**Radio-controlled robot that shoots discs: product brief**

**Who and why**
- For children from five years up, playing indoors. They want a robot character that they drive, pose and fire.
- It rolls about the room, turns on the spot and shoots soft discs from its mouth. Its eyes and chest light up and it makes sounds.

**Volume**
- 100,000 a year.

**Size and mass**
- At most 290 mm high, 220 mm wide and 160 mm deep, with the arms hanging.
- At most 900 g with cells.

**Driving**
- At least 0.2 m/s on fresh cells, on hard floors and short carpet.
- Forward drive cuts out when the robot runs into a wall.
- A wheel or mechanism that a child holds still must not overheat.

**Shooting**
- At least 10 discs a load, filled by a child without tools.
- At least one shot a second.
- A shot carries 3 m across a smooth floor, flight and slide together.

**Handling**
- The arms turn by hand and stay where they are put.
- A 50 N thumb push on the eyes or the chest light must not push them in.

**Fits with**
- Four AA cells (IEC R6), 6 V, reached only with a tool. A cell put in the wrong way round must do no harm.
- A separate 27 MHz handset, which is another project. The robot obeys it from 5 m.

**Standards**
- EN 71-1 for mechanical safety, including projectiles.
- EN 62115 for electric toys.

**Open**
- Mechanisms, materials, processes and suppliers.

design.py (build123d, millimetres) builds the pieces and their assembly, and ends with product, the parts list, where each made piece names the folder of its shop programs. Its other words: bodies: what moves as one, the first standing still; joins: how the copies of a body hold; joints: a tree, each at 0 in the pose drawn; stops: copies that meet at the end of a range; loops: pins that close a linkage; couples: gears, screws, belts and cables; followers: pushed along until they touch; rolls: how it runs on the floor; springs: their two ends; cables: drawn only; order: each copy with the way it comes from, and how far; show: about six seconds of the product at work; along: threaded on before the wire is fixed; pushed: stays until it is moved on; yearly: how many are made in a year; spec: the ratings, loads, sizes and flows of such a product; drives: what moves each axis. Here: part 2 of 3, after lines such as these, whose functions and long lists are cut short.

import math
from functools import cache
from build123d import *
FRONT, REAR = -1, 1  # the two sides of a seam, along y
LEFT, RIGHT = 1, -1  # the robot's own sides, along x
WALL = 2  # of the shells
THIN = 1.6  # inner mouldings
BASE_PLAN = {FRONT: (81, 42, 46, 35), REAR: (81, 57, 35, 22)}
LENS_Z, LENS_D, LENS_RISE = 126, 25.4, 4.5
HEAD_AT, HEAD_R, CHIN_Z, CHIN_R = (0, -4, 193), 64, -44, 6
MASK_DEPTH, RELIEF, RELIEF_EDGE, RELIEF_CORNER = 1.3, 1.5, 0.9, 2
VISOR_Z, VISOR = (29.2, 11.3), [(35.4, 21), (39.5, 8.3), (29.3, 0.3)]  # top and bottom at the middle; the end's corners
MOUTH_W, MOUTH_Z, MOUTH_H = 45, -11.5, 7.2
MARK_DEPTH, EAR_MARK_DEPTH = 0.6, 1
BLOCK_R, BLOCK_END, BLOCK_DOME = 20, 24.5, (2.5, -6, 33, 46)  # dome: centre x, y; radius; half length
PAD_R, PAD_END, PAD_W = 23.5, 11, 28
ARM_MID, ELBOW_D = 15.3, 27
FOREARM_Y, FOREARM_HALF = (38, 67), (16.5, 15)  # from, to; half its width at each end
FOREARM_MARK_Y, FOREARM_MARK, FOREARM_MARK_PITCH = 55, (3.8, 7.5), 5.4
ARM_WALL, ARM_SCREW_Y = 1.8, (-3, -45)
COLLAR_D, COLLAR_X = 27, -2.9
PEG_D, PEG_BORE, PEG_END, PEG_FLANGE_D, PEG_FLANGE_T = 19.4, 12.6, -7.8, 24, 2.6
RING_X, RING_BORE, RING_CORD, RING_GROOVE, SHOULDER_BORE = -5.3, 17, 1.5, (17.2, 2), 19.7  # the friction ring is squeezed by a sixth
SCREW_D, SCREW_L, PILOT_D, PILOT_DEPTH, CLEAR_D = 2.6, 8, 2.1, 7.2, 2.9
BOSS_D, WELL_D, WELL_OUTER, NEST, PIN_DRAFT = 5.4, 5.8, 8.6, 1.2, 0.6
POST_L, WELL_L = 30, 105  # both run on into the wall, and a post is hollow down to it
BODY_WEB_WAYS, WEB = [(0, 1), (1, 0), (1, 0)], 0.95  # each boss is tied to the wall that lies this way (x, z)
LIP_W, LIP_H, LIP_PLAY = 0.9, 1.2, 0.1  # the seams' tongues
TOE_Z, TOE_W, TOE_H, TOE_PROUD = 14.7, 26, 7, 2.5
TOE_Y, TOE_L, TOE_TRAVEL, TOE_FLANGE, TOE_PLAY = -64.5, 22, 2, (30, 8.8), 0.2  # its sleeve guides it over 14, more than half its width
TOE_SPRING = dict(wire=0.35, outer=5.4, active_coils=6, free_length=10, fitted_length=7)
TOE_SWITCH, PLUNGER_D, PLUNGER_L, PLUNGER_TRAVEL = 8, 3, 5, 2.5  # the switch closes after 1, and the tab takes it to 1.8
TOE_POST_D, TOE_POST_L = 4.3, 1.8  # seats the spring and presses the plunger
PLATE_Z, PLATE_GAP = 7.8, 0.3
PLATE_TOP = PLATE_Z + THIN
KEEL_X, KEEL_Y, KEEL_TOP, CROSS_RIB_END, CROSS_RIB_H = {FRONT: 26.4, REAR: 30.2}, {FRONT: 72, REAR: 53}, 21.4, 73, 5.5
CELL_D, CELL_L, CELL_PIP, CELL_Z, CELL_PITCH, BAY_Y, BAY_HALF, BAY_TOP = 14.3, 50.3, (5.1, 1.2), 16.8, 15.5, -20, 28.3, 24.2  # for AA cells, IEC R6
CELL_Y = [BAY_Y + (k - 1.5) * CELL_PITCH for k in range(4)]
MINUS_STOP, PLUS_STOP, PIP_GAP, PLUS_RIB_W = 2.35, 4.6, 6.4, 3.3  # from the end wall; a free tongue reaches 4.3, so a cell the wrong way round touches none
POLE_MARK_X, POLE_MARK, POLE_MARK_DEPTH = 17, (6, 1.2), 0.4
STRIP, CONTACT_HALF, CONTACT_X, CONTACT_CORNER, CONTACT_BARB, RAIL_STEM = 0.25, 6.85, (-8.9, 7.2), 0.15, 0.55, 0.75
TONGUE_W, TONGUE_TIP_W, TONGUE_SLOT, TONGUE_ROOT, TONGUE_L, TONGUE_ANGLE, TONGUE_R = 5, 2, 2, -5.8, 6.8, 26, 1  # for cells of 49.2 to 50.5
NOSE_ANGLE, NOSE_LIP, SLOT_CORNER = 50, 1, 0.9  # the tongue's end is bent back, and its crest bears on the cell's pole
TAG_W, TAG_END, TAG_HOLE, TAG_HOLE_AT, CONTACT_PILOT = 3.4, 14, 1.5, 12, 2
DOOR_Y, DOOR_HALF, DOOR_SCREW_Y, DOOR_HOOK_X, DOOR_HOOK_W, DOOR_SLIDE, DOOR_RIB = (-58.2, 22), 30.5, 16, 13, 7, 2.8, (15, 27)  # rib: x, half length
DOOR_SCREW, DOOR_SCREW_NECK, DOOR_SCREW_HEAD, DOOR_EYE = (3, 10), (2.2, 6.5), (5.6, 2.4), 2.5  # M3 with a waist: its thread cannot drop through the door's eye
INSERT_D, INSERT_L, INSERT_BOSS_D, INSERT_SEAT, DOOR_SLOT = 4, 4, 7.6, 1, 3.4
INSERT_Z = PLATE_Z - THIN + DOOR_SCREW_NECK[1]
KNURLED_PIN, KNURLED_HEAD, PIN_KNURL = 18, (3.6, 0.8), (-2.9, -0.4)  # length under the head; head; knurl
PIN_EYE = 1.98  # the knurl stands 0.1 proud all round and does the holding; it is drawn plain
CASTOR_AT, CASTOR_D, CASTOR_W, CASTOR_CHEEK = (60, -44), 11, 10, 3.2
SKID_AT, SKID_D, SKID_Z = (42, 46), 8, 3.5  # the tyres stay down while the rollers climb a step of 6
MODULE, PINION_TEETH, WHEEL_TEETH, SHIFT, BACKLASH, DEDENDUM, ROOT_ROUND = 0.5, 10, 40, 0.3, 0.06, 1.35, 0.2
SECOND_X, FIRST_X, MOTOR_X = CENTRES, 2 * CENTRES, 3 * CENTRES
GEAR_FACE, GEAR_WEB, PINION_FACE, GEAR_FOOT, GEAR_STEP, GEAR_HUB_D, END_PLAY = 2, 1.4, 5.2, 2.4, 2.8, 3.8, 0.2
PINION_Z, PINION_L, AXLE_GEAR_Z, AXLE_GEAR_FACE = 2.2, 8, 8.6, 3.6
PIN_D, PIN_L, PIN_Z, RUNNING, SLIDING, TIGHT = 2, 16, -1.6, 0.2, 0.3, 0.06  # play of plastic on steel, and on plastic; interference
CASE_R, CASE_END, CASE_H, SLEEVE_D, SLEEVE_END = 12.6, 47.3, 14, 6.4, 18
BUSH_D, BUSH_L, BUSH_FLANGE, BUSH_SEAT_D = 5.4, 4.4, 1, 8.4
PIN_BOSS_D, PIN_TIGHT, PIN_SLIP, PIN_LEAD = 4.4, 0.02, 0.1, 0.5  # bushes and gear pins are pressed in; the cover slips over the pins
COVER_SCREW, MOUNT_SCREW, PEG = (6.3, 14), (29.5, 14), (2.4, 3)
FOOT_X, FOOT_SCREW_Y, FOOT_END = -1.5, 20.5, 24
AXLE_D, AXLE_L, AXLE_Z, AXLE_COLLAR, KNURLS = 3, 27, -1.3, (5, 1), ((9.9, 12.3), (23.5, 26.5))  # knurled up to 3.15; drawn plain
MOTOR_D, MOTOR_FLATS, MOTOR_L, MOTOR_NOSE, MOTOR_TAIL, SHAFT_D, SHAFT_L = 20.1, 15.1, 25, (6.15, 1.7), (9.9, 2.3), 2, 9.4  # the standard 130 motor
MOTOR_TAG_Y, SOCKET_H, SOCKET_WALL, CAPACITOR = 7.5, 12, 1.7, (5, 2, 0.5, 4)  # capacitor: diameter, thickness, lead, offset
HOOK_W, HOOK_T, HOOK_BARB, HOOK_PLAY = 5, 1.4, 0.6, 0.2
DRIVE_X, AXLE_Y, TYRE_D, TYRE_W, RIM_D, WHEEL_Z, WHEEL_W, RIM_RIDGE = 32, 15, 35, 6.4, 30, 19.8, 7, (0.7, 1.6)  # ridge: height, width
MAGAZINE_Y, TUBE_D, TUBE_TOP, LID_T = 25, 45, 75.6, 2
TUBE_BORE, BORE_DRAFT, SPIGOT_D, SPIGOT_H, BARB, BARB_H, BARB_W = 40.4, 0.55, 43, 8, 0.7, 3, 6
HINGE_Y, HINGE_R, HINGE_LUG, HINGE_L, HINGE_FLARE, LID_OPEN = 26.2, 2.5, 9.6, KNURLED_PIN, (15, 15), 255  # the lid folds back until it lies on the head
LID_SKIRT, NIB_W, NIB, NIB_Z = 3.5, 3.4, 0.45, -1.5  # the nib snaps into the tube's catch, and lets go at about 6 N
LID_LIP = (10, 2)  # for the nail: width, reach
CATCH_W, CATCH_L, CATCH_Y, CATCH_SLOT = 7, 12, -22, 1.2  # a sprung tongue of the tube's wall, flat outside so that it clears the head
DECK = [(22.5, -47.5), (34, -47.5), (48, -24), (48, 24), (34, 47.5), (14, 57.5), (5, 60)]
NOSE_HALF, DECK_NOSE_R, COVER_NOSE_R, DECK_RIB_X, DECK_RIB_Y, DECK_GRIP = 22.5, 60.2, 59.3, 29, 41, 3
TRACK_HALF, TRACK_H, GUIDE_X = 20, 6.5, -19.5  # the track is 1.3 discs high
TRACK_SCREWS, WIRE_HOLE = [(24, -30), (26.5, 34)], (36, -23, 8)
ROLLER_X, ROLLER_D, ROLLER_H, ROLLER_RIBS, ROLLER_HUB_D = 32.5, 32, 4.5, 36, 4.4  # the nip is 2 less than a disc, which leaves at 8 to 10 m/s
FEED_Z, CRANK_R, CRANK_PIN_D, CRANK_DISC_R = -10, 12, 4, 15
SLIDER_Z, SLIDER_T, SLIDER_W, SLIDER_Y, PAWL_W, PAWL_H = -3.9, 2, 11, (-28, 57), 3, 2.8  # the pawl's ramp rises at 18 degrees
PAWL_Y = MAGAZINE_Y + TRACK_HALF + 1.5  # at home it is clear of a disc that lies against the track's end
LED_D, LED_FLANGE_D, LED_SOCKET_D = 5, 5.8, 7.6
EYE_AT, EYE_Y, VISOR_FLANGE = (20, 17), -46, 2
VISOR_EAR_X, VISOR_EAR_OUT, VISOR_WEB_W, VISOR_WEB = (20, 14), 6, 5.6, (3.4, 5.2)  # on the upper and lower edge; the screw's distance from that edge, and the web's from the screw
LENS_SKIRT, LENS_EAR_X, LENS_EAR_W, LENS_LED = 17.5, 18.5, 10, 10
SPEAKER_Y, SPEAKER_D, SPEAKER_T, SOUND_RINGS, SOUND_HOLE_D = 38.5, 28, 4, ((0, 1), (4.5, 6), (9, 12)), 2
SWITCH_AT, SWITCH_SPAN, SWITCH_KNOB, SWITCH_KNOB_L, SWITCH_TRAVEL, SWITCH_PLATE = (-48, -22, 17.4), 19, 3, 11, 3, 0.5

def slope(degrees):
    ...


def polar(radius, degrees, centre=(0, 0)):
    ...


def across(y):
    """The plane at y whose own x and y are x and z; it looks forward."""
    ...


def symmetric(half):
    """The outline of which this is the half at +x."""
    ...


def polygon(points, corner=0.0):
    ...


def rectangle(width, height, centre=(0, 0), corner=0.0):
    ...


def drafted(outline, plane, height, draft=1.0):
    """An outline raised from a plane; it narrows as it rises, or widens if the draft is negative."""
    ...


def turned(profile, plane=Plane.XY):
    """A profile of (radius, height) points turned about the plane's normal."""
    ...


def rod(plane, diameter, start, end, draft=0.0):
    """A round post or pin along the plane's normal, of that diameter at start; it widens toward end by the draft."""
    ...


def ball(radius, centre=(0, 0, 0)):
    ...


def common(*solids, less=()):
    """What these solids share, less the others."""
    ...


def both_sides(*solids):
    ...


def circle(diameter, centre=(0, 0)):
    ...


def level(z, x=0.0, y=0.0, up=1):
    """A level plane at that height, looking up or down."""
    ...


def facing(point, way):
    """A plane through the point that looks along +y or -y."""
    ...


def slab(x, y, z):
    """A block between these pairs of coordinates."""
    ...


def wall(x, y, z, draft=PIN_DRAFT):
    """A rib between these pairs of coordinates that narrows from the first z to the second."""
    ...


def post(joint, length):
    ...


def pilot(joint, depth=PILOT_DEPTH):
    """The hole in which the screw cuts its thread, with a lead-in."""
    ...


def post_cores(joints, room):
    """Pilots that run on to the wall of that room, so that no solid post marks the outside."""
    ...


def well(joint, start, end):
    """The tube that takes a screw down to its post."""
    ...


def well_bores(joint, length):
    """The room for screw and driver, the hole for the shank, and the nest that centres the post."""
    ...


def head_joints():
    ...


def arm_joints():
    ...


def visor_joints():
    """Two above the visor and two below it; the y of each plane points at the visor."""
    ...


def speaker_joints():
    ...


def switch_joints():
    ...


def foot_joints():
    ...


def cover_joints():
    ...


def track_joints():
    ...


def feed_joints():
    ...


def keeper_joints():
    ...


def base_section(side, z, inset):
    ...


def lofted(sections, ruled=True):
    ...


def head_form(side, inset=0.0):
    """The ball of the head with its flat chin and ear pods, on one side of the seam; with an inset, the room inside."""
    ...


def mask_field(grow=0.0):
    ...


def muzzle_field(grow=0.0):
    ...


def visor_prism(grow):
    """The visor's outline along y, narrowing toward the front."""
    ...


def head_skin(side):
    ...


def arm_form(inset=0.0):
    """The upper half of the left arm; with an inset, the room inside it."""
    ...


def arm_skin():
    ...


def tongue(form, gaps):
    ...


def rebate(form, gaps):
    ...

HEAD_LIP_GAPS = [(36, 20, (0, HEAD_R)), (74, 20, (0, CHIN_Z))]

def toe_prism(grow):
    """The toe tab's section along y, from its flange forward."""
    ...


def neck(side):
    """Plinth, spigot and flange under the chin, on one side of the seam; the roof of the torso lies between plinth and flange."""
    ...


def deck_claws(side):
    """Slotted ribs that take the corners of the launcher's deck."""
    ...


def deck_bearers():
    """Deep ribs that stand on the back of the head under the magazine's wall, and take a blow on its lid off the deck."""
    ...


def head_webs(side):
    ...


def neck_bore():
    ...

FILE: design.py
@cache
def make_head_front():
    room = head_form(FRONT, WALL)
    backing = common(mask_field(WALL), less=[ball(HEAD_R - MASK_DEPTH - WALL), muzzle_field(-WALL)])
    posts = [post(joint, POST_L) for joint in (*head_joints(), *visor_joints())]
    with BuildPart() as shell:
        add(head_skin(FRONT))
        add(neck(FRONT))
        add(common(room, less=[backing, *posts, *head_webs(FRONT), *deck_claws(FRONT)]), mode=Mode.SUBTRACT)
        add(tongue(head_form, HEAD_LIP_GAPS))
        add([*post_cores(head_joints(), common(room, less=[backing])), *(pilot(joint) for joint in visor_joints())], mode=Mode.SUBTRACT)
        add([neck_bore(), visor_prism(0)], mode=Mode.SUBTRACT)
        add(drafted(rectangle(MOUTH_W, MOUTH_H + 0.2, (0, MOUTH_Z + MOUTH_H / 2), 0.6), across(-54), 12, PIN_DRAFT), mode=Mode.SUBTRACT)
    return shell.part


def magazine_hole():
    return rod(level(0, 0, MAGAZINE_Y), TUBE_D + 0.4, 34, 2 * HEAD_R)


@cache
def make_head_rear():
    wells = [well(joint, -joint.origin.Y - 1, 60) for joint in head_joints()]
    with BuildPart() as shell:
        add(head_skin(REAR))
        add(neck(REAR))
        add(common(head_form(REAR, WALL), less=[*wells, *head_webs(REAR), *deck_claws(REAR), *deck_bearers()]), mode=Mode.SUBTRACT)
        add(rebate(head_form, HEAD_LIP_GAPS), mode=Mode.SUBTRACT)
        add([well(joint, -NEST, 2 * LIP_H - joint.origin.Y) for joint in head_joints()])
        add([*(well_bores(joint, 60) for joint in head_joints()), neck_bore(), magazine_hole()], mode=Mode.SUBTRACT)
    return shell.part


SHOULDER_AXIS = Plane((0, 0, 0), x_dir=(0, 0, -1), z_dir=(1, 0, 0))


def arm_webs():
    """Ribs that tie the screw bosses of the shoulder and the forearm to the walls round them."""
    (shoulder, forearm), half, height = ARM_SCREW_Y, WEB / 2, (NEST + 0.8, PAD_R)
    lines = [((ARM_MID - half, ARM_MID + half), (-BLOCK_END + 1, PAD_R)), ((ARM_MID, 3 * ARM_MID), (shoulder - half, shoulder + half)),
             ((ARM_MID - half, ARM_MID + half), (-FOREARM_Y[0] + 2, -FOREARM_Y[1] + 2)), ((-ARM_MID, 3 * ARM_MID), (forearm - half, forearm + half))]
    return [common(wall(x, y, height, -0.55), arm_form(ARM_WALL / 2)) for x, y in lines]


@cache
def arm_shell():
    """The upper half of the left arm, hollow and ribbed, with half of the shoulder peg."""
    lean, (groove_d, groove_w) = slope(3), RING_GROOVE
    collar, peg, flange = COLLAR_D / 2, PEG_D / 2, PEG_FLANGE_D / 2
    journal = turned([(0, 1.2), (collar, 1.2), (collar, COLLAR_X + (collar - peg) * lean), (peg, COLLAR_X),
                      (peg, RING_X + groove_w / 2 + 0.1), (groove_d / 2, RING_X + groove_w / 2), (groove_d / 2, RING_X - groove_w / 2), (peg, RING_X - groove_w / 2 - 0.1),
                      (peg, PEG_END), (flange, PEG_END - (flange - peg) * lean), (flange, PEG_END - PEG_FLANGE_T), (0, PEG_END - PEG_FLANGE_T - flange * lean)], SHOULDER_AXIS)
    bore = turned([(0, 3), (collar - ARM_WALL, 3), (collar - ARM_WALL, COLLAR_X + ARM_WALL + 0.3), (PEG_BORE / 2, COLLAR_X + ARM_WALL), (PEG_BORE / 2, PEG_END - 4), (0, PEG_END - 4)], SHOULDER_AXIS)
    with BuildPart() as shell:
        add(arm_skin())
        add(journal)
        split(bisect_by=Plane.XY)
        add([arm_form(ARM_WALL), bore], mode=Mode.SUBTRACT)
        add(arm_webs())
        with BuildSketch(level(forearm_top(FOREARM_MARK_Y) - MARK_DEPTH, ARM_MID, -FOREARM_MARK_Y)):
            with GridLocations(FOREARM_MARK_PITCH, 0, 3, 1):
                RectangleRounded(*FOREARM_MARK, 0.5)
        extrude(amount=2, mode=Mode.SUBTRACT)
    return shell.part


def handed(piece, hand):
    with BuildPart() as copy:
        add(piece)
        if hand == RIGHT:
            mirror(about=Plane.YZ, mode=Mode.REPLACE)
    return copy.part


def forearm_top(y):
    (start, end), (wide, narrow) = FOREARM_Y, FOREARM_HALF
    return wide - 0.5 + (narrow - wide) * (y - start) / (end - start)


def arm_heights():
    """How far each screw's boss runs from the seam, to the middle of the wall."""
    return PAD_R - ARM_WALL / 2, forearm_top(-ARM_SCREW_Y[1]) - ARM_WALL / 2


@cache
def make_arm_upper(hand):
    with BuildPart() as half:
        add(arm_shell())
        add([post(joint, height) for joint, height in zip(arm_joints(), arm_heights())])
        add([pilot(joint, height - ARM_WALL / 2) for joint, height in zip(arm_joints(), arm_heights())], mode=Mode.SUBTRACT)
    return handed(half.part, hand)


@cache
def make_arm_lower(hand):
    with BuildPart() as half:
        add(arm_shell().mirror(Plane.XY))
        add([well(joint, -NEST, height) for joint, height in zip(arm_joints(), arm_heights())])
        add([well_bores(joint, PAD_R + 2) for joint in arm_joints()], mode=Mode.SUBTRACT)
    return handed(half.part, hand)


def make_arm_upper_left():
    return make_arm_upper(LEFT)


def make_arm_upper_right():
    return make_arm_upper(RIGHT)


def make_arm_lower_left():
    return make_arm_lower(LEFT)


def make_arm_lower_right():
    return make_arm_lower(RIGHT)


# ---------------------------------------------------------------- clear blue pieces

def led_bore(plane, depth):
    """The seat of a 5 mm lamp, whose flange bears on the plane; it runs against the plane's normal."""
    mouth = LED_D / 2 + 0.1
    return turned([(0, 0.1), (mouth + 0.2, 0.1), (mouth, -0.2), (mouth - depth * slope(PIN_DRAFT), -depth), (0, -depth)], plane)


def eye_planes():
    return [facing((hand * EYE_AT[0], EYE_Y, EYE_AT[1]), REAR) for hand in (LEFT, RIGHT)]


VISOR_R = HEAD_R - MASK_DEPTH + 0.3
VISOR_SEAT_R = HEAD_R - MASK_DEPTH - WALL - 0.05
VISOR_END = VISOR[1][0] + 1.5  # the flange ends in a flat for the gate


def visor_ear(joint):
    """An eye behind the head's boss, on a web that stands on the visor's flange."""
    (near, far), lean = VISOR_WEB, slope(PIN_DRAFT)
    with BuildPart() as ear:
        with BuildSketch(joint):
            add(circle(BOSS_D + 1))
            add(rectangle(VISOR_WEB_W, far, (0, far / 2)))
        extrude(amount=THIN)
        web = lofted([joint.offset(-y) * rectangle(VISOR_WEB_W + 2 * y * lean, far - near, (0, (near + far) / 2 + y * lean)) for y in (0, 16)])
        add(common(web, ball(VISOR_SEAT_R - 0.4)))
        add(rod(joint, CLEAR_D, -1, 3), mode=Mode.SUBTRACT)
    return ear.part


@cache
def make_visor():
    with BuildPart() as visor:
        add(common(visor_prism(VISOR_FLANGE), ball(VISOR_SEAT_R), slab((-VISOR_END, VISOR_END), (-HEAD_R, 0), (-HEAD_R, HEAD_R))))
        add(common(visor_prism(-0.15), ball(VISOR_R)))
        add(ball(VISOR_SEAT_R - 1.2), mode=Mode.SUBTRACT)
        add(common(visor_prism(-1.5), ball(VISOR_R - THIN)), mode=Mode.SUBTRACT)
        add([common(rod(plane, LED_SOCKET_D, 0, -14, PIN_DRAFT), ball(VISOR_R - 0.8)) for plane in eye_planes()])
        add([common(led_bore(plane, 14), ball(VISOR_R - THIN)) for plane in eye_planes()], mode=Mode.SUBTRACT)
        add([visor_ear(joint) for joint in visor_joints()])
    return visor.part


@cache
def make_chest_lens():
    """A domed cup along z, with its rim at z = 0 and two ears behind the chest wall."""
    radius, back = LENS_D / 2, LENS_D / 2 + LENS_SKIRT * slope(1)
    with BuildPart() as lens:
        with BuildSketch(Plane.XZ):
            with BuildLine():
                TangentArc((0, LENS_RISE), (radius, 0.3), tangent=(1, 0))
                Polyline((radius, 0.3), (back, -LENS_SKIRT), (back - THIN, -LENS_SKIRT), (radius - THIN, -0.4))
                TangentArc((0, LENS_RISE - THIN), (radius - THIN, -0.4), tangent=(1, 0))
                Line((0, LENS_RISE), (0, LENS_RISE - THIN))
            make_face()
        revolve(axis=Axis.Z)
        with BuildSketch(level(-LENS_SKIRT)):
            RectangleRounded(2 * LENS_EAR_X + BOSS_D + 1, LENS_EAR_W, BOSS_D / 2)
            Circle(back - THIN / 2, mode=Mode.SUBTRACT)
            with GridLocations(2 * LENS_EAR_X, 0, 2, 1):
                Circle(CLEAR_D / 2, mode=Mode.SUBTRACT)
        extrude(amount=THIN)
        add(rod(level(0), LED_SOCKET_D, -LENS_LED, LENS_RISE - 1, PIN_DRAFT))
        add(led_bore(level(-LENS_LED, up=-1), LENS_LED + 2.5), mode=Mode.SUBTRACT)
    return lens.part


TUBE_FOOT = TRACK_H + THIN


def magazine_bore():
    return rod(Plane.XY, TUBE_BORE, 0, TUBE_TOP - TUBE_FOOT, BORE_DRAFT)


def hinge_axis(z):
    return Plane((0, HINGE_Y, z), x_dir=(0, 0, 1), z_dir=(1, 0, 0))


@cache
def make_magazine():
    """The tube stands on z = 0; two sprung tongues of its spigot snap into the track cover, and one at the top holds the lid."""
    height, spigot = TUBE_TOP - TUBE_FOOT, SPIGOT_D / 2
    with BuildPart() as tube:
        add(turned([(0, 0), (spigot - 0.3, 0), (spigot, 0.5), (spigot, SPIGOT_H + 6), (TUBE_D / 2, SPIGOT_H + 8), (TUBE_D / 2, height), (0, height)]))
        add(magazine_bore(), mode=Mode.SUBTRACT)
        barb = turned([(spigot - 0.5, 0.5), (spigot, 0.5), (spigot + BARB, BARB_H - 0.5), (spigot + BARB, BARB_H), (spigot - 0.5, BARB_H)])
        add(common(barb, slab((-TUBE_D, TUBE_D), (-BARB_W / 2, BARB_W / 2), (0, height))).solids())
        add([slab((-TUBE_D, TUBE_D), (side * BARB_W / 2, side * (BARB_W / 2 + 1.2)), (-1, SPIGOT_H + 5)) for side in (FRONT, REAR)], mode=Mode.SUBTRACT)
        with BuildSketch(mode=Mode.PRIVATE) as lug:
            add(circle(2 * HINGE_R, (HINGE_Y, height)))
            add(polygon([(TUBE_D / 2 - 1, height - 0.4), (TUBE_D / 2 - 1, height - 7), (HINGE_Y, height - HINGE_R + 0.2), (HINGE_Y, height - 0.4)]))
        add(both_sides(drafted(lug.sketch, Plane.YZ, HINGE_LUG / 2, PIN_DRAFT)))
        add(rod(hinge_axis(height), PIN_D + RUNNING, -HINGE_L, HINGE_L), mode=Mode.SUBTRACT)
        root, half, window = height - CATCH_L, CATCH_W / 2, NIB_W / 2 + 0.2
        add(both_sides(slab((half, half + CATCH_SLOT), (-TUBE_D, 0), (root, height))), mode=Mode.SUBTRACT)
        add([slab((-half, half), (-TUBE_D, CATCH_Y), (root, height)), slab((-window, window), (-TUBE_D, 0), (height - LID_SKIRT, height + NIB_Z + 0.1))], mode=Mode.SUBTRACT)
    return tube.part


@cache
def make_magazine_lid():
    """A flap that lies on the tube's rim at z = 0, with a nib and a lip for the nail at the front. Opened, its far edge rests on the head, so that no hand can lever the hinge."""
    radius, inner, outer = TUBE_D / 2 + 0.2, HINGE_LUG / 2 + RUNNING, HINGE_L / 2
    rim = TUBE_BORE / 2 + (TUBE_TOP - TUBE_FOOT) * slope(BORE_DRAFT)
    skirt, (lip_w, lip_l) = rim - SLIDING, LID_LIP
    with BuildPart() as lid:
        Cylinder(radius, LID_T, align=(Align.CENTER, Align.CENTER, Align.MIN))
        fillet(lid.edges().sort_by(Axis.Z)[-1], 0.8)
        add(turned([(skirt - 1.25, 0), (skirt, 0), (skirt - 0.15, -LID_SKIRT), (skirt - 1.1, -LID_SKIRT)]))
        with BuildSketch(Plane.YZ):  # the nib holds on a face of 45 degrees, and goes in on one of 35
            add(polygon([(0.6 - rim, NIB_Z + 0.6), (-rim - NIB, NIB_Z - NIB), (-rim - NIB, NIB_Z - NIB - 0.2), (0.5 - rim, -LID_SKIRT), (0.8 - rim, -LID_SKIRT)]))
        extrude(amount=NIB_W / 2, both=True)
        with BuildSketch(Plane.YZ):
            add(polygon([(2 - radius, 0), (-radius, 0), (-radius - lip_l, LID_T / 2), (-radius - lip_l, LID_T), (2 - radius, LID_T)]))
        extrude(amount=lip_w / 2, both=True)
        with BuildSketch(Plane.YZ.offset(inner), Plane.YZ.offset(-outer)):
            add(circle(2 * HINGE_R, (HINGE_Y, 0)))
            add(polygon([(HINGE_Y, 0.1 - HINGE_R), (HINGE_Y, HINGE_R - 0.1), (HINGE_Y - 4, LID_T + 0.3), (HINGE_Y - 9, LID_T - 0.2), (HINGE_Y - 9, 0), (radius, 0), (radius, -0.8)]))
        extrude(amount=outer - inner)
        with BuildSketch():  # gussets spread a sideways push over the rim
            for hand in (LEFT, RIGHT):
                add(polygon([(hand * x, y) for x, y in ((outer - 1, HINGE_Y - HINGE_R), (outer, HINGE_Y - HINGE_R), HINGE_FLARE, (outer - 1, HINGE_FLARE[1]))]))
        extrude(amount=LID_T)
        add(rod(hinge_axis(0), PIN_EYE, -HINGE_L, HINGE_L), mode=Mode.SUBTRACT)
    return lid.part


# ---------------------------------------------------------------- gearbox

@cache
def teeth(count):
    """Involute teeth of 20 degrees with round roots. A pinion has a tooth on +x and is shifted out; a wheel has a gap there and is shifted in."""
    pinion = count == PINION_TEETH
    shift, pitch_r, pressure = SHIFT if pinion else -SHIFT, MODULE * count / 2, math.radians(20)
    base_r, root_r, tip_r = pitch_r * math.cos(pressure), pitch_r + MODULE * (shift - DEDENDUM), pitch_r + MODULE * (shift + (0.9 if pinion else 1))
    thickness = MODULE * (math.pi / 2 + 2 * shift * math.tan(pressure)) - BACKLASH

    def half_angle(r):
        roll = math.acos(min(base_r / r, 1))
        return math.degrees(thickness / (2 * pitch_r) + math.tan(pressure) - pressure - math.tan(roll) + roll)

    flank = (base_r, (base_r + tip_r) / 2, tip_r) if pinion else (root_r + ROOT_ROUND, pitch_r - 0.1, tip_r)
    with BuildSketch() as outline:
        with BuildLine():
            for k in range(count):
                middle = 360 * (k + (0 if pinion else 0.5)) / count
                rising, falling = ([polar(r, middle + way * half_angle(r)) for r in flank] for way in (-1, 1))
                root_in, root_out = (polar(root_r + ROOT_ROUND, middle + way * half_angle(root_r + ROOT_ROUND)) for way in (-1, 1))
                ThreePointArc(*rising)
                Line(rising[-1], falling[-1])
                ThreePointArc(*falling)
                if pinion:
                    Line(root_in, rising[0])
                    Line(root_out, falling[0])
                ThreePointArc(root_out, polar(root_r, middle + 180 / count), polar(root_r + ROOT_ROUND, middle + 360 / count - half_angle(root_r + ROOT_ROUND)))
        make_face()
    return outline.sketch


def bore(diameter, start, end, lead=0.2):
    """A hole along z with a lead-in at both ends."""
    r = diameter / 2
    return turned([(0, start), (r + lead, start), (r, start + lead), (r, end - lead), (r + lead, end), (0, end)])


def blind_bore(diameter, mouth, floor, lead=(0.2, 0.2)):
    """A hole along z with a lead-in of that width and depth; a shaft is pressed in as far as its floor."""
    r = diameter / 2
    return turned([(0, mouth), (r + lead[0], mouth), (r, mouth + math.copysign(lead[1], floor - mouth)), (r, floor), (0, floor)])


def web_recess(face):
    """Thins a gear wheel of that face width to a web between hub and rim."""
    hub, rim = SLEEVE_D / 2 + 0.2, MODULE * WHEEL_TEETH / 2 - 2
    return turned([(hub, 0), (rim, 0), (rim - 0.2, face - GEAR_WEB), (hub + 0.2, face - GEAR_WEB)])


@cache
def make_motor_pinion():
    with BuildPart() as pinion:
        extrude(teeth(PINION_TEETH), PINION_L)
        add(blind_bore(SHAFT_D - TIGHT, 0, SHAFT_L - PINION_Z), mode=Mode.SUBTRACT)
    return pinion.part


def compound_gear(hub):
    """A wheel on z = 0 with its pinion above; the hub below keeps it off the floor of the case."""
    with BuildPart() as gear:
        extrude(teeth(WHEEL_TEETH), GEAR_FACE)
        extrude(level(GEAR_FACE) * teeth(PINION_TEETH), PINION_FACE)
        if hub:
            add(rod(level(0), GEAR_HUB_D, -hub, 0))
        add([bore(PIN_D + RUNNING, -hub, GEAR_FACE + PINION_FACE, 0.1), web_recess(GEAR_FACE)], mode=Mode.SUBTRACT)
    return gear.part


@cache
def make_first_gear():
    return compound_gear(0)


@cache
def make_second_gear():
    return compound_gear(GEAR_STEP)


AXLE_SEAT = AXLE_GEAR_FACE + END_PLAY - AXLE_COLLAR[1]  # from the gear's face to the collar


@cache
def make_axle_gear():
    """Dished on top, where the axle's collar seats on its hub."""
    hub, rim = SLEEVE_D / 2, MODULE * WHEEL_TEETH / 2 - 2
    with BuildPart() as gear:
        extrude(teeth(WHEEL_TEETH), AXLE_GEAR_FACE)
        add(rod(level(0), SLEEVE_D, -END_PLAY, 0))
        add(turned([(0, AXLE_SEAT), (hub, AXLE_SEAT), (hub + 0.2, GEAR_WEB), (rim - 0.2, GEAR_WEB), (rim, AXLE_GEAR_FACE), (0, AXLE_GEAR_FACE)]), mode=Mode.SUBTRACT)
        add(bore(AXLE_D - TIGHT, -END_PLAY, AXLE_SEAT), mode=Mode.SUBTRACT)
    return gear.part


def axle_profile():
    shank, collar, seat = AXLE_D / 2, AXLE_COLLAR[0] / 2, AXLE_GEAR_Z + AXLE_SEAT - AXLE_Z
    top = seat + AXLE_COLLAR[1]
    return [(0, 0), (shank - 0.3, 0), (shank, 0.4), (shank, seat), (collar - 0.2, seat), (collar, seat + 0.2), (collar, top - 0.2), (collar - 0.2, top), (shank, top),
            (shank, AXLE_L - 0.4), (shank - 0.3, AXLE_L), (0, AXLE_L)]


@cache
def make_axle():
    """Knurled under the gear, and under the wheel or crank at its top end. Its other end stands out of the gearbox, and backs that press."""
    with BuildPart() as axle:
        revolve(Plane.XZ * polygon(axle_profile()), Axis.Z)
    return axle.part


@cache
def make_axle_bush():
    """Its flange stands on z = 0; it is pressed in up to it."""
    outer, flange = BUSH_D / 2, SLEEVE_D / 2 + 0.4
    with BuildPart() as bush:
        revolve(Plane.XZ * polygon([(0, -BUSH_L), (outer - 0.2, -BUSH_L), (outer, 0.3 - BUSH_L), (outer, 0), (flange, 0), (flange - 0.1, BUSH_FLANGE), (0, BUSH_FLANGE)]), Axis.Z)
        add(bore(AXLE_D + RUNNING, -BUSH_L, BUSH_FLANGE), mode=Mode.SUBTRACT)
    return bush.part


def motor_section(grow=0.0):
    with BuildSketch() as outline:
        Circle(MOTOR_D / 2 + grow)
        Rectangle(MOTOR_FLATS + 2 * grow, 2 * MOTOR_D, mode=Mode.INTERSECT)
    return outline.sketch


def snap_hooks(width, root, top):
    """Two hooks that stand on z = root, at either side of a part of that width, and catch over its top."""
    inner, barb, catch = width / 2 + 0.1, width / 2 - HOOK_BARB, top + HOOK_PLAY
    side = [(inner, root), (inner + HOOK_T, root), (inner + HOOK_T - 0.2, catch + 2), (inner, catch + 2), (barb, catch + 0.5), (barb, catch), (inner, catch)]
    with BuildPart() as hook:
        extrude(across(0) * polygon(side), HOOK_W / 2, both=True)
    return both_sides(common(hook.part, wall((0, width), (-HOOK_W / 2, HOOK_W / 2), (root, catch + 2))))


def hook_windows(plane, width=MOTOR_FLATS, top=MOTOR_L):
    """Through the floor under that plane and up to the barbs, so that the hooks are moulded without slides."""
    window = drafted(rectangle(2.2, HOOK_W, (width / 2 - 1, 0)), level(top + HOOK_PLAY), -top - HOOK_PLAY - THIN, -0.55)
    return [plane * copy for copy in both_sides(window)]


def motor_socket(plane):
    """The cradle of a 130 motor: its flats take the torque, and two hooks snap over its tail."""
    flare, play = SOCKET_H * slope(0.55), 0.05
    with BuildPart() as socket:
        loft([motor_section(SOCKET_WALL + 0.1), level(SOCKET_H) * motor_section(SOCKET_WALL + 0.1 - flare)], ruled=True)
        loft([motor_section(play), level(SOCKET_H - 0.5) * motor_section(flare + play), level(SOCKET_H) * motor_section(flare + 0.35)], ruled=True, mode=Mode.SUBTRACT)
        add(snap_hooks(MOTOR_FLATS, SOCKET_H - 1, MOTOR_L))
    return plane * socket.part


def case_outline(grow=0.0):
    with BuildSketch() as outline:
        with BuildLine():
            ThreePointArc((0, CASE_R + grow), (-CASE_R - grow, 0), (0, -CASE_R - grow))
            Polyline((0, -CASE_R - grow), (CASE_END + grow, -CASE_R - grow), (CASE_END + grow, CASE_R + grow), (0, CASE_R + grow))
        make_face()
        fillet(outline.vertices().sort_by(Axis.X)[-2:], 4 + grow)
    return outline.sketch


def case_bosses():
    return [(x, side * y) for x, y in (COVER_SCREW, MOUNT_SCREW) for side in (1, -1)]


@cache
def make_gear_case():
    lean = CASE_H * slope(0.55)
    with BuildPart() as case:
        loft([case_outline(), level(CASE_H) * case_outline(-lean)], ruled=True)
        add([post(level(CASE_H, x, y), CASE_H) for x, y in case_bosses()])
        for side in (1, -1):  # feet with open slots, and a gusset for each
            middle, half = FOOT_X + THIN / 2, THIN / 2 + CASE_H / 2 * slope(0.55)
            add(wall((middle - half, middle + half), (side * (CASE_R - 1), side * FOOT_END), (0, CASE_H - 3), 0.55))
            add(drafted(polygon([(middle, side * (CASE_R - 1)), (middle, side * (FOOT_END - 0.5)), (COVER_SCREW[0], side * COVER_SCREW[1]), (COVER_SCREW[0], side * (CASE_R - 1))]), level(0), THIN, 0))
            with BuildSketch(Plane.YZ.offset(FOOT_X - 1)):
                add(circle(CLEAR_D, (side * FOOT_SCREW_Y, CASE_H / 2)))
                add(polygon([(side * FOOT_SCREW_Y + u, z) for u, z in symmetric([(CLEAR_D / 2, CASE_H / 2), (CLEAR_D / 2 + 0.1, CASE_H)])]))
            extrude(amount=THIN + 2, mode=Mode.SUBTRACT)
        loft([level(THIN) * case_outline(-THIN - 0.1), level(CASE_H) * case_outline(lean - THIN - 0.1)], ruled=True, mode=Mode.SUBTRACT)
        add(rod(level(0), BUSH_SEAT_D, BUSH_L - 1, 1, PIN_DRAFT))
        for x in (FIRST_X, SECOND_X):
            add([rod(level(0, x), PIN_BOSS_D, PIN_Z - 1.2, 1), rod(level(0, x), GEAR_HUB_D, 1, GEAR_FOOT - END_PLAY)])
        add(motor_socket(level(0, MOTOR_X, up=-1)))
        add([bore(BUSH_D - TIGHT, 0, BUSH_L - 1), *hook_windows(level(0, MOTOR_X, up=-1)), rod(level(0, MOTOR_X), MOTOR_NOSE[0] + 0.15, 0, THIN)], mode=Mode.SUBTRACT)
        add([Pos(x, 0, 0) * blind_bore(PIN_D - PIN_TIGHT, GEAR_FOOT - END_PLAY, PIN_Z, (0.2, 0.9)) for x in (FIRST_X, SECOND_X)], mode=Mode.SUBTRACT)
        add([pilot(joint, CASE_H - THIN) for joint in cover_joints()], mode=Mode.SUBTRACT)
        for side in (1, -1):
            add(pilot(level(0, MOUNT_SCREW[0], side * MOUNT_SCREW[1], -1)), mode=Mode.SUBTRACT)
            add(rod(level(0, MOUNT_SCREW[0], side * MOUNT_SCREW[1]), PEG[0] + 0.05, CASE_H - PEG[1] - 1.5, CASE_H, PIN_DRAFT), mode=Mode.SUBTRACT)
    return case.part


@cache
def make_gear_cover():
    """Drawn where it lies on the case."""
    tops = {x: z + GEAR_FACE + PINION_FACE + END_PLAY for x, z in ((FIRST_X, GEAR_FOOT), (SECOND_X, GEAR_FOOT + GEAR_STEP))}
    seat = SLEEVE_END - BUSH_L
    with BuildPart() as cover:
        with BuildSketch(level(CASE_H)):
            add(case_outline(-0.1))
            with Locations(*case_bosses()):
                Circle(BOSS_D / 2 + 0.3)
        extrude(amount=THIN)
        add([rod(level(0), BUSH_SEAT_D, z, CASE_H + 0.5, PIN_DRAFT) for z in (seat, SLEEVE_END)])
        add([rod(level(0, x), PIN_BOSS_D - 0.2, z, CASE_H + 0.5, PIN_DRAFT) for x, z in tops.items()])
        add([turned([(0, CASE_H), (PEG[0] / 2, CASE_H), (PEG[0] / 2, CASE_H - PEG[1] + 0.4), (PEG[0] / 2 - 0.3, CASE_H - PEG[1]), (0, CASE_H - PEG[1])], level(0, MOUNT_SCREW[0], side * MOUNT_SCREW[1])) for side in (1, -1)])
        add(bore(BUSH_D - TIGHT, seat, SLEEVE_END), mode=Mode.SUBTRACT)
        add([Pos(x, 0, 0) * blind_bore(PIN_D + PIN_SLIP, z, PIN_Z + PIN_L + END_PLAY, (PIN_LEAD, PIN_LEAD)) for x, z in tops.items()], mode=Mode.SUBTRACT)
        add([rod(joint, CLEAR_D, -1, 3) for joint in cover_joints()], mode=Mode.SUBTRACT)
    return cover.part


@cache
def make_wheel():
    """A dished wheel with its web at z = 0, toward the gearbox. A ridge round the rim lies in the tyre's groove."""
    rim, width, hub, (ridge, half) = RIM_D / 2, WHEEL_W, SLEEVE_D / 2, (RIM_RIDGE[0], RIM_RIDGE[1] / 2)
    side = [(rim - 0.4, width / 2), (rim - 0.04, width / 2 - 0.4), (rim, half + 0.3), (rim + ridge, half)]
    tread = [*((r, width / 2 - z) for r, z in side), *((r, width / 2 + z) for r, z in reversed(side))]
    with BuildPart() as wheel:
        revolve(Plane.XZ * polygon([(0, SLEEVE_END + END_PLAY - WHEEL_Z), (hub, SLEEVE_END + END_PLAY - WHEEL_Z), (hub + 0.1, 0), *tread,
                                    (rim - 1.4, width), (rim - 1.5, THIN), (hub + 0.1, THIN), (hub, width), (0, width)]), Axis.Z)
        with PolarLocations(0, 6):
            add(wall((hub - 0.5, rim - 1), (-0.55, 0.55), (1, width - 2)))
        add(blind_bore(AXLE_D - TIGHT, SLEEVE_END + END_PLAY - WHEEL_Z, AXLE_Z + AXLE_L - WHEEL_Z), mode=Mode.SUBTRACT)
    return wheel.part


@cache
def make_tyre():
    """A crowned ring about z = 0, stretched by 2.5% over the rim; its groove strips from the mould."""
    inner, outer, half = RIM_D / 2 - 0.4, TYRE_D / 2, TYRE_W / 2
    side = [(outer - 0.6, half), (inner + 0.06, half), (inner, RIM_RIDGE[1] / 2 + 0.4), (inner + RIM_RIDGE[0], RIM_RIDGE[1] / 2)]
    with BuildPart() as tyre:
        with BuildSketch(Plane.XZ):
            with BuildLine():
                ThreePointArc((outer - 0.6, -half), (outer, 0), (outer - 0.6, half))
                Polyline(*side, *((r, -z) for r, z in reversed(side)))
            make_face()
        revolve(axis=Axis.Z)
    return tyre.part


# ---------------------------------------------------------------- underside

@cache
def make_front_roller():
    rim, half, hub = CASTOR_D / 2, CASTOR_W / 2, 2.2
    side = [(rim - 0.4, half - 0.2), (rim - 1.3, half - 0.2), (rim - 1.4, 0.8), (hub + 0.1, 0.8), (hub, half), (0, half)]
    with BuildPart() as roller:
        with BuildSketch(Plane.XZ):
            with BuildLine():
                ThreePointArc((rim - 0.4, 0.2 - half), (rim, 0), side[0])
                Polyline(*side, *((r, -z) for r, z in reversed(side)))
            make_face()
        revolve(axis=Axis.Z)
        add(bore(PIN_D + RUNNING, -half, half), mode=Mode.SUBTRACT)
    return roller.part


def pin_profile():
    shank, (head, height) = PIN_D / 2, (KNURLED_HEAD[0] / 2, KNURLED_HEAD[1])
    return [(0, -KNURLED_PIN), (shank - 0.25, -KNURLED_PIN), (shank, 0.4 - KNURLED_PIN), (shank, 0), (head, 0), (head, height - 0.3), (head - 0.3, height), (0, height)]


@cache
def make_knurled_pin():
    """The pivot of a front roller and of the lid; the knurl under its head holds it in the first eye."""
    with BuildPart() as pin:
        revolve(Plane.XZ * polygon(pin_profile()), Axis.Z)
    return pin.part


def bay_room(grow):
    """The inside of the cell bay, or with grow its outside; it narrows upward."""
    outline = rectangle(2 * (BAY_HALF + grow), 4 * CELL_PITCH + 2 * grow, (0, BAY_Y), grow)
    return drafted(outline, level(BAY_TOP + grow), PLATE_Z - BAY_TOP - grow, -0.55)


def contact_rails(hand):
    """T-shaped rails at one end of the bay, behind which the contacts slide in. A cell's minus end stops on them before its tongue takes a set."""
    rails = []
    for k in (0, 2, 4) if hand == LEFT else (0, 1, 3, 4):
        y = BAY_Y + (k - 2) * CELL_PITCH
        tee = [(BAY_HALF + 1, RAIL_STEM), (BAY_HALF - 1, RAIL_STEM), (BAY_HALF - 1, RAIL_STEM + 1.2), (BAY_HALF - MINUS_STOP, RAIL_STEM + 1.2)]
        rails.append(drafted(polygon([(hand * x, y + v) for v, x in symmetric([(v, x) for x, v in tee])]), level(BAY_TOP), PLATE_Z + 0.4 - BAY_TOP, 0.55))
    return rails


def plus_way(k):
    """The cells lie head to tail; the first has its plus toward +x."""
    return (LEFT, RIGHT)[k % 2]

def plus_ribs(k):
    """Two ribs at the plus end of cell k, between which only its pip reaches the tongue. Their ends slope, and lead the cell in."""
    ribs = []
    for side in (FRONT, REAR):
        sections = []
        for z, reach in ((BAY_TOP, PLUS_STOP), (CELL_Z - 1, PLUS_STOP), (CELL_Z - 4, MINUS_STOP)):
            lean = (BAY_TOP - z) * slope(0.55)
            centre = plus_way(k) * (BAY_HALF - (reach + 1) / 2), CELL_Y[k] + side * (PIP_GAP + PLUS_RIB_W) / 2
            sections.append(level(z) * rectangle(reach - 1 - 2 * lean, PLUS_RIB_W - 2 * lean, centre))
        ribs.append(lofted(sections))
    return ribs


def castor_axis(hand):
    return Plane((hand * CASTOR_AT[0], CASTOR_AT[1], CASTOR_D / 2), x_dir=(0, 0, 1), z_dir=(hand, 0, 0))


CHEEK_X = CASTOR_W / 2 + END_PLAY + CASTOR_CHEEK
TOE_SWITCH_Y = TOE_Y + THIN + TOE_SPRING["fitted_length"]


TOE_SEAT = level(PLATE_TOP, BASE_PLAN[FRONT][1], TOE_SWITCH_Y + TOE_SWITCH / 2)
TOE_SEAT_TOP = TOE_Z + TOE_SWITCH / 2 - PLATE_TOP


def switch_seat():
    """A toe switch lies on two sills, between four stops, under two hooks; the front stops also end the tab's travel."""
    half, height = TOE_SWITCH / 2, TOE_SEAT_TOP - 2
    reach = half + TOE_SPRING["fitted_length"] - TOE_TRAVEL + 0.05
    stops = [wall((half - 1, half + THIN), y, (-0.5, height)) for y in ((-reach, -half - 0.05), (half + 0.05, half + THIN + 0.4))]
    sills = [wall((-half, half), (side * (half - 1.1), side * (half + 0.5)), (-0.5, TOE_SEAT_TOP - TOE_SWITCH)) for side in (FRONT, REAR)]
    return [TOE_SEAT * solid for solid in (*both_sides(*stops), *sills, *snap_hooks(TOE_SWITCH, -0.5, TOE_SEAT_TOP))]


def switch_windows():
    return both_sides(*hook_windows(TOE_SEAT, TOE_SWITCH, TOE_SEAT_TOP))


def plate_ribs():
    """Keels carry the cell bay on to the sill; cross ribs pass the feet and the rollers."""
    def rib(foot, crest, top):
        return lofted([level(z) * rectangle(abs(x1 - x0), abs(y1 - y0), ((x0 + x1) / 2, (y0 + y1) / 2)) for z, ((x0, x1), (y0, y1)) in ((PLATE_TOP - 0.5, foot), (top, crest))])

    keels = []
    for side, run in ((FRONT, 3), (REAR, 12)):
        face, bay = KEEL_X[side], BAY_Y + side * (2 * CELL_PITCH + 0.5)
        keels.append(rib(((face - THIN, face), (bay, side * KEEL_Y[side])), ((face - THIN + 0.15, face - 0.15), (bay + side * 0.2, bay + side * run)), KEEL_TOP))
    rows = (CASTOR_AT[1] + CASTOR_D / 2 + 2, AXLE_Y - FOOT_SCREW_Y, AXLE_Y + FOOT_SCREW_Y)
    cross = [rib(((BAY_HALF + 1, CROSS_RIB_END), (y - 0.7, y + 0.7)), ((BAY_HALF + 1, CASTOR_AT[0] - 2), (y - 0.6, y + 0.6)), PLATE_TOP + CROSS_RIB_H) for y in rows]
    return both_sides(*keels, *cross)


def door_slot(grow, top):
    """The way of the door's screw, which hangs in its eye while the door slides."""
    with BuildSketch() as outline:
        with Locations((0, DOOR_SCREW_Y + DOOR_SLIDE / 2)):
            SlotCenterToCenter(DOOR_SLIDE, DOOR_SLOT + 2 * grow, rotation=90)
    return drafted(outline.sketch, level(top), PLATE_Z - top, -PIN_DRAFT)


def door_screw_room():
    return [door_slot(0, INSERT_Z - INSERT_SEAT), rod(level(PLATE_Z, 0, DOOR_SCREW_Y), DOOR_SLOT - 0.2, 0, INSERT_Z - PLATE_Z)]


@cache
def make_bottom_plate():
    castor_x, castor_y = CASTOR_AT
    with BuildPart() as plate:
        for side in (FRONT, REAR):
            add(common(lofted([base_section(side, z, WALL + PLATE_GAP) for z in (PLATE_Z, PLATE_TOP)]), slab((-100, 100), (0, side * 100), (0, 20))))
        add(bay_room(THIN))
        add([post(joint, joint.origin.Z - PLATE_Z - 0.5) for joint in foot_joints()])
        add([door_slot(THIN - 0.2, INSERT_Z + 0.2), rod(level(0, 0, DOOR_SCREW_Y), INSERT_BOSS_D, INSERT_Z + INSERT_L, PLATE_Z, PIN_DRAFT)])
        add([post(joint, joint.origin.Z - PLATE_Z - 0.5) for joint in (*speaker_joints(), *switch_joints())])
        seat = SPEAKER_D / 2 + 0.1
        add(turned([(seat, -1), (seat + 1.2, -1), (seat + 1.2, 2), (seat + 0.3, 2), (seat, 1.5)], level(PLATE_TOP, 0, SPEAKER_Y)))
        add([*both_sides(*switch_seat()), *plate_ribs()])
        add(switch_windows(), mode=Mode.SUBTRACT)
        add(both_sides(turned([(0, SKID_Z), (SKID_D / 2 - 1.5, SKID_Z), (SKID_D / 2, PLATE_Z), (0, PLATE_Z)], level(0, *SKID_AT))))
        add(both_sides(turned([(0, SKID_Z + THIN), (SKID_D / 2 - 2.7, SKID_Z + THIN), (SKID_D / 2 - 1.3, PLATE_TOP), (0, PLATE_TOP)], level(0, *SKID_AT))), mode=Mode.SUBTRACT)
        for hand in (LEFT, RIGHT):  # cheeks for the rollers' pins
            for way in (1, -1):
                middle = hand * castor_x + way * (CHEEK_X - CASTOR_CHEEK / 2)
                add(lofted([level(z) * rectangle(thick, length, (middle, castor_y)) for z, thick, length in ((PLATE_Z, CASTOR_CHEEK, 9), (CASTOR_D / 2 - 2.6, CASTOR_CHEEK - 0.2, 4))]))
            add(rod(castor_axis(hand), PIN_EYE, -CHEEK_X, CHEEK_X), mode=Mode.SUBTRACT)
        add(bay_room(0), mode=Mode.SUBTRACT)
        add([*contact_rails(LEFT), *contact_rails(RIGHT), *(rib for k in range(len(CELL_Y)) for rib in plus_ribs(k))])
        with BuildSketch(level(BAY_TOP)):  # plus and minus over each cell
            for k, y in enumerate(CELL_Y):
                add([rectangle(*POLE_MARK[::-1], (hand * POLE_MARK_X, y)) for hand in (LEFT, RIGHT)])
                add(rectangle(*POLE_MARK, (plus_way(k) * POLE_MARK_X, y)))
        extrude(amount=POLE_MARK_DEPTH, mode=Mode.SUBTRACT)
        add([wall((-18, 18), (y - 0.9, y + 0.9), (BAY_TOP, CELL_Z + 3)) for y in (BAY_Y - CELL_PITCH, BAY_Y, BAY_Y + CELL_PITCH)])
        with BuildSketch(level(PLATE_Z)):  # sound holes; windows for the switch's knob, gearboxes, wheels, rollers and the door's hooks
            with Locations(*(polar(radius, 360 * k / count, (0, SPEAKER_Y)) for radius, count in SOUND_RINGS for k in range(count))):
                Circle(SOUND_HOLE_D / 2)
            add(rectangle(SWITCH_KNOB + 0.8, SWITCH_KNOB + SWITCH_TRAVEL + 1, SWITCH_AT[:2], 0.4))
            for hand in (LEFT, RIGHT):
                add(rectangle(CASE_H + THIN + 0.4, 20.4, (hand * (DRIVE_X + (CASE_H + THIN) / 2), AXLE_Y), 0.5))
                add(rectangle(WHEEL_W + 2.4, TYRE_D - 1, (hand * (DRIVE_X + WHEEL_Z + WHEEL_W / 2), AXLE_Y), 1))
                add(rectangle(CASTOR_W + 2 * END_PLAY, CASTOR_D + 0.6, (hand * castor_x, castor_y)))
                add(rectangle(DOOR_HOOK_W + 0.4, DOOR_SLIDE + THIN + 0.5, (hand * DOOR_HOOK_X, DOOR_Y[0] + (DOOR_SLIDE + THIN) / 2 + 0.05)))
        extrude(amount=THIN, mode=Mode.SUBTRACT)
        add([slab((-BAY_HALF, 1 - BAY_HALF), (y - TAG_W / 2 - 0.3, y + TAG_W / 2 + 0.3), (BAY_TOP - 1, BAY_TOP + 3)) for y in (CELL_Y[0], CELL_Y[-1])], mode=Mode.SUBTRACT)
        add([*(pilot(joint) for joint in (*foot_joints(), *speaker_joints())), *(pilot(joint, SCREW_L + 0.2) for joint in switch_joints())], mode=Mode.SUBTRACT)
        add([*door_screw_room(), rod(level(INSERT_Z, 0, DOOR_SCREW_Y), INSERT_D, 0, INSERT_L)], mode=Mode.SUBTRACT)
    return plate.part


@cache
def make_battery_door():
    """Its inner face is z = 0. Two hooks slide forward over the plate, one captive screw holds it, and two ribs keep the cells up."""
    front, back = DOOR_Y
    with BuildPart() as door:
        extrude(rectangle(2 * DOOR_HALF, back - front, (0, (front + back) / 2), 3), -THIN)
        with BuildSketch(*(Plane.YZ.offset(hand * DOOR_HOOK_X) for hand in (LEFT, RIGHT))):
            add(polygon([(front, -0.5), (front + THIN, -0.5), (front + THIN - 0.1, THIN + 1.4), (front - 2.5, THIN + 1.4), (front - 2.5, THIN + 0.5), (front - 2, THIN + 0.1), (front, THIN + 0.1)]))
        extrude(amount=DOOR_HOOK_W / 2, both=True)
        with Locations(*((0, back - 14 - 3 * k, 0.1 - THIN) for k in range(4))):  # thumb ribs
            add(wall((-9, 9), (-0.6, 0.6), (0, -0.7), 10))
        x, half = DOOR_RIB
        add(both_sides(wall((x - 0.6, x + 0.6), (BAY_Y - half, BAY_Y + half), (0, CELL_Z - CELL_D / 2 - 0.25 - PLATE_Z))))
        add(rod(level(0, 0, DOOR_SCREW_Y), DOOR_EYE, -3, 1), mode=Mode.SUBTRACT)
    return door.part


TONGUE_FLAT, NOSE_FLAT = (math.radians(angle) * (TONGUE_R + 0.5 * STRIP) for angle in (TONGUE_ANGLE, NOSE_ANGLE))  # strip that each bend takes up
NOSE_AT = TONGUE_ROOT + TONGUE_FLAT + TONGUE_L


def tongue_edge(root, gap=0.0):
    """One edge of a tongue in the flat, or with a gap the edge of its slot. It tapers, and so bends evenly."""
    wide, narrow = TONGUE_W / 2 + gap, TONGUE_TIP_W / 2 + gap
    return [(root, wide), (TONGUE_ROOT + TONGUE_FLAT, wide), (NOSE_AT, narrow), (NOSE_AT + NOSE_FLAT + NOSE_LIP + gap, narrow)]


def both_edges(edge, y):
    return [*((x, y + v) for x, v in edge), *((x, y - v) for x, v in reversed(edge))]


def tongue_slot(y):
    """The U-shaped slot round a tongue, in the flat."""
    root = TONGUE_ROOT - SLOT_CORNER
    return both_edges([*reversed(tongue_edge(root)), *tongue_edge(root, TONGUE_SLOT)], y)


def contact_outline(cells):
    """A contact in the flat: x runs up into the bay. A barb on each edge bites its rail, and a single one has a solder tag."""
    (bottom, top), half = CONTACT_X, CONTACT_HALF + (cells - 1) * CELL_PITCH / 2
    side = [(bottom, half), (top - 5, half), (top - 5, half + CONTACT_BARB), (top - 4.5, half + CONTACT_BARB), (top - 2, half), (top - 1, half), (top, half - 0.6), *([(top, TAG_W / 2), (TAG_END, TAG_W / 2)] if cells == 1 else [])]
    return [*((x, -y) for x, y in side), *reversed(side)]


def tongue_places(cells):
    return [(k - (cells - 1) / 2) * CELL_PITCH for k in range(cells)]


def contact_pilot(cells):
    return ((TAG_HOLE_AT, 0), TAG_HOLE) if cells == 1 else ((0, 0), CONTACT_PILOT)


def bend_section(centre, start, sweep):
    """The strip, seen from its edge, where it is bent round a centre."""
    inner, outer = ([polar(r, start + a, centre) for a in (0, sweep / 2, sweep)] for r in (TONGUE_R, TONGUE_R + STRIP))
    with BuildSketch() as section:
        with BuildLine():
            ThreePointArc(*inner)
            ThreePointArc(*outer)
            Line(inner[2], outer[2])
            Line(inner[0], outer[0])
        make_face()
    return section.sketch


def contact(cells):
    places, lip_angle = tongue_places(cells), TONGUE_ANGLE - NOSE_ANGLE
    root_centre = (TONGUE_ROOT, STRIP + TONGUE_R)
    knee = polar(TONGUE_R + STRIP, TONGUE_ANGLE - 90, root_centre)
    nose_centre = polar(TONGUE_R, TONGUE_ANGLE - 90, polar(TONGUE_L, TONGUE_ANGLE, knee))
    lip = polar(TONGUE_R, lip_angle + 90, nose_centre)
    with BuildPart() as plate:
        with BuildSketch():
            add(polygon(contact_outline(cells), CONTACT_CORNER))
            for y in places:
                add(polygon(tongue_slot(y), SLOT_CORNER), mode=Mode.SUBTRACT)
                add(polygon(both_edges(tongue_edge(TONGUE_ROOT, 0.1), y)), mode=Mode.SUBTRACT)
            at, diameter = contact_pilot(cells)
            add(circle(diameter, at), mode=Mode.SUBTRACT)
        extrude(amount=STRIP)
        with BuildSketch(*(across(y) for y in places)):
            add(bend_section(root_centre, -90, TONGUE_ANGLE))
        extrude(amount=TONGUE_W / 2, both=True)
        with BuildSketch(Location((knee[0], 0, knee[1]), (0, -TONGUE_ANGLE, 0))):
            add([polygon(both_edges([(0, TONGUE_W / 2), (TONGUE_L, TONGUE_TIP_W / 2)], y)) for y in places])
        extrude(amount=STRIP)
        with BuildSketch(*(across(y) for y in places)):
            add(bend_section(nose_centre, lip_angle + 90, NOSE_ANGLE))
        extrude(amount=TONGUE_TIP_W / 2, both=True)
        with BuildSketch(Location((lip[0], 0, lip[1]), (0, -lip_angle, 0))) as lips:
            add([rectangle(NOSE_LIP, TONGUE_TIP_W, (NOSE_LIP / 2, y)) for y in places])
            fillet(lips.vertices().group_by(Axis.X)[-1], SLOT_CORNER)
        extrude(amount=STRIP)
    return plate.part


@cache
def make_link_contact():
    return contact(2)


@cache
def make_end_contact():
    return contact(1)


@cache
def make_toe_tab():
    """Its flange lies behind y = 0, and its face follows the toe."""
    _, x, y, radius = BASE_PLAN[FRONT]
    toe = level(0, 0, -y - TOE_Y)
    with BuildPart() as tab:
        add(common(Pos(-x, -TOE_Y, -TOE_Z) * toe_prism(0), rod(toe, 2 * (radius + TOE_PROUD), -10, 10)))
        fillet(tab.faces().sort_by(Axis.Y)[0].edges(), 0.5)
        extrude(across(0) * rectangle(*TOE_FLANGE, corner=0.8), -THIN)
        for hand in (LEFT, RIGHT):
            add(common(drafted(rectangle(8.5, TOE_H - 2.6, (hand * 7.3, 0), 0.6), across(THIN), TOE_L, PIN_DRAFT), rod(toe, 2 * (radius + TOE_PROUD - THIN), -10, 10)), mode=Mode.SUBTRACT)
        back, half = facing((0, THIN, 0), REAR), TOE_POST_D / 2
        add(turned([(0, 0), (half, 0), (half - 0.05, TOE_POST_L - 0.3), (half - 0.3, TOE_POST_L), (0, TOE_POST_L)], back))
        add(rod(back, 1.7, -TOE_Y - y - radius - TOE_PROUD, TOE_POST_L, PIN_DRAFT), mode=Mode.SUBTRACT)
    return tab.part


@cache
def make_toe_spring():
    with BuildPart() as spring:
        with BuildSketch():
            Circle(TOE_SPRING["outer"] / 2)
            Circle(TOE_SPRING["outer"] / 2 - TOE_SPRING["wire"], mode=Mode.SUBTRACT)
        extrude(amount=TOE_SPRING["fitted_length"])
    return spring.part


# ---------------------------------------------------------------- launcher

def with_nose(points, radius):
    """An outline through these points, from the nose's left corner round the back, closed by an arc behind the mouth."""
    y = -math.sqrt(radius ** 2 - NOSE_HALF ** 2)
    with BuildSketch() as outline:
        with BuildLine():
            Polyline((NOSE_HALF, y), *points, (-NOSE_HALF, y))
            ThreePointArc((-NOSE_HALF, y), (0, -radius), (NOSE_HALF, y))
        make_face()
    return outline.sketch


def track_outline(half, front):
    with BuildSketch() as outline:
        with BuildLine():
            ThreePointArc((half, MAGAZINE_Y), (0, MAGAZINE_Y + half), (-half, MAGAZINE_Y))
            Polyline((-half, MAGAZINE_Y), (-half, front), (half, front), (half, MAGAZINE_Y))
        make_face()
    return outline.sketch


@cache
def make_deck():
    slit, rail = PAWL_W / 2 + SLIDING, SLIDER_W / 2 + SLIDING / 2
    gap = math.sqrt((ROLLER_D / 2) ** 2 - (ROLLER_X - TRACK_HALF - THIN) ** 2) + 1  # in the wall, for the roller
    slit_y = PAWL_Y - 2 * CRANK_R - 1, SLIDER_Y[1] + 0.8
    with BuildPart() as walls:
        add(drafted(track_outline(TRACK_HALF + THIN, -54), level(0), TRACK_H, PIN_DRAFT))
        add(drafted(track_outline(TRACK_HALF, -60), level(0), TRACK_H, -PIN_DRAFT), mode=Mode.SUBTRACT)
        with BuildSketch(mode=Mode.PRIVATE) as guide:  # the fixed side of the nip
            with BuildLine():
                ThreePointArc((-TRACK_HALF - 0.5, -12), (GUIDE_X, 0), (-TRACK_HALF - 0.5, 12))
                Polyline((-TRACK_HALF - 0.5, 12), (-TRACK_HALF - 1, 12), (-TRACK_HALF - 1, -12), (-TRACK_HALF - 0.5, -12))
            make_face()
        loft([guide.sketch, Pos(-TRACK_H * slope(PIN_DRAFT), 0, TRACK_H) * guide.sketch], ruled=True)
        add([wall((10, 30), (-gap, gap), (0, TRACK_H), -PIN_DRAFT), wall((-slit, slit), (40, 50), (0, TRACK_H), -PIN_DRAFT)], mode=Mode.SUBTRACT)
    with BuildPart() as deck:
        extrude(with_nose(symmetric(DECK), DECK_NOSE_R), -THIN)
        add(walls.solids())
        add([post(joint, TRACK_H) for joint in track_joints()])
        add([post(joint, -joint.origin.Z - THIN) for joint in keeper_joints()])
        add([well(joint, 0, -FEED_Z) for joint in feed_joints()])
        clear = CRANK_R + CRANK_PIN_D / 2 + 4
        add(both_sides(*(wall((rail, rail + 1.3), y, (-THIN, SLIDER_Z)) for y in ((clear, SLIDER_Y[1] - 3), (-clear, SLIDER_Y[0] - 4)))))
        with BuildSketch(level(-THIN)):
            add(rectangle(2 * slit, slit_y[1] - slit_y[0], (0, sum(slit_y) / 2)))
            add(circle(ROLLER_HUB_D + 1.6, (ROLLER_X, 0)))
            add(circle(WIRE_HOLE[2], WIRE_HOLE[:2]))
            with Locations((-MOTOR_X, 0)):
                add(motor_section(SOCKET_WALL + 0.3))
            add(rectangle(10, 14, (-DECK[2][0], 0)))
            for hand in (LEFT, RIGHT):
                for side in (FRONT, REAR):
                    add(rectangle(THIN + 0.6, 12, (hand * DECK_RIB_X, side * (DECK_RIB_Y + DECK_GRIP + 5.8))))
        extrude(amount=THIN, mode=Mode.SUBTRACT)
        add([pilot(joint) for joint in track_joints()], mode=Mode.SUBTRACT)
        add([pilot(joint, 0.1 - joint.origin.Z) for joint in keeper_joints()], mode=Mode.SUBTRACT)
        add([well_bores(joint, -FEED_Z) for joint in feed_joints()], mode=Mode.SUBTRACT)
    return deck.part


def barb_windows():
    """Where the magazine's barbs catch under its collar."""
    ring = turned([(SPIGOT_D / 2 - 0.1, TRACK_H), (SPIGOT_D / 2 + 2.2, TRACK_H), (SPIGOT_D / 2 + 2.1, TUBE_FOOT + BARB_H + HOOK_PLAY), (SPIGOT_D / 2, TUBE_FOOT + BARB_H + HOOK_PLAY)], level(0, 0, MAGAZINE_Y))
    return common(ring, wall((-TUBE_D, TUBE_D), (MAGAZINE_Y - BARB_W / 2 - 0.2, MAGAZINE_Y + BARB_W / 2 + 0.2), (TRACK_H, TUBE_FOOT + SPIGOT_H))).solids()
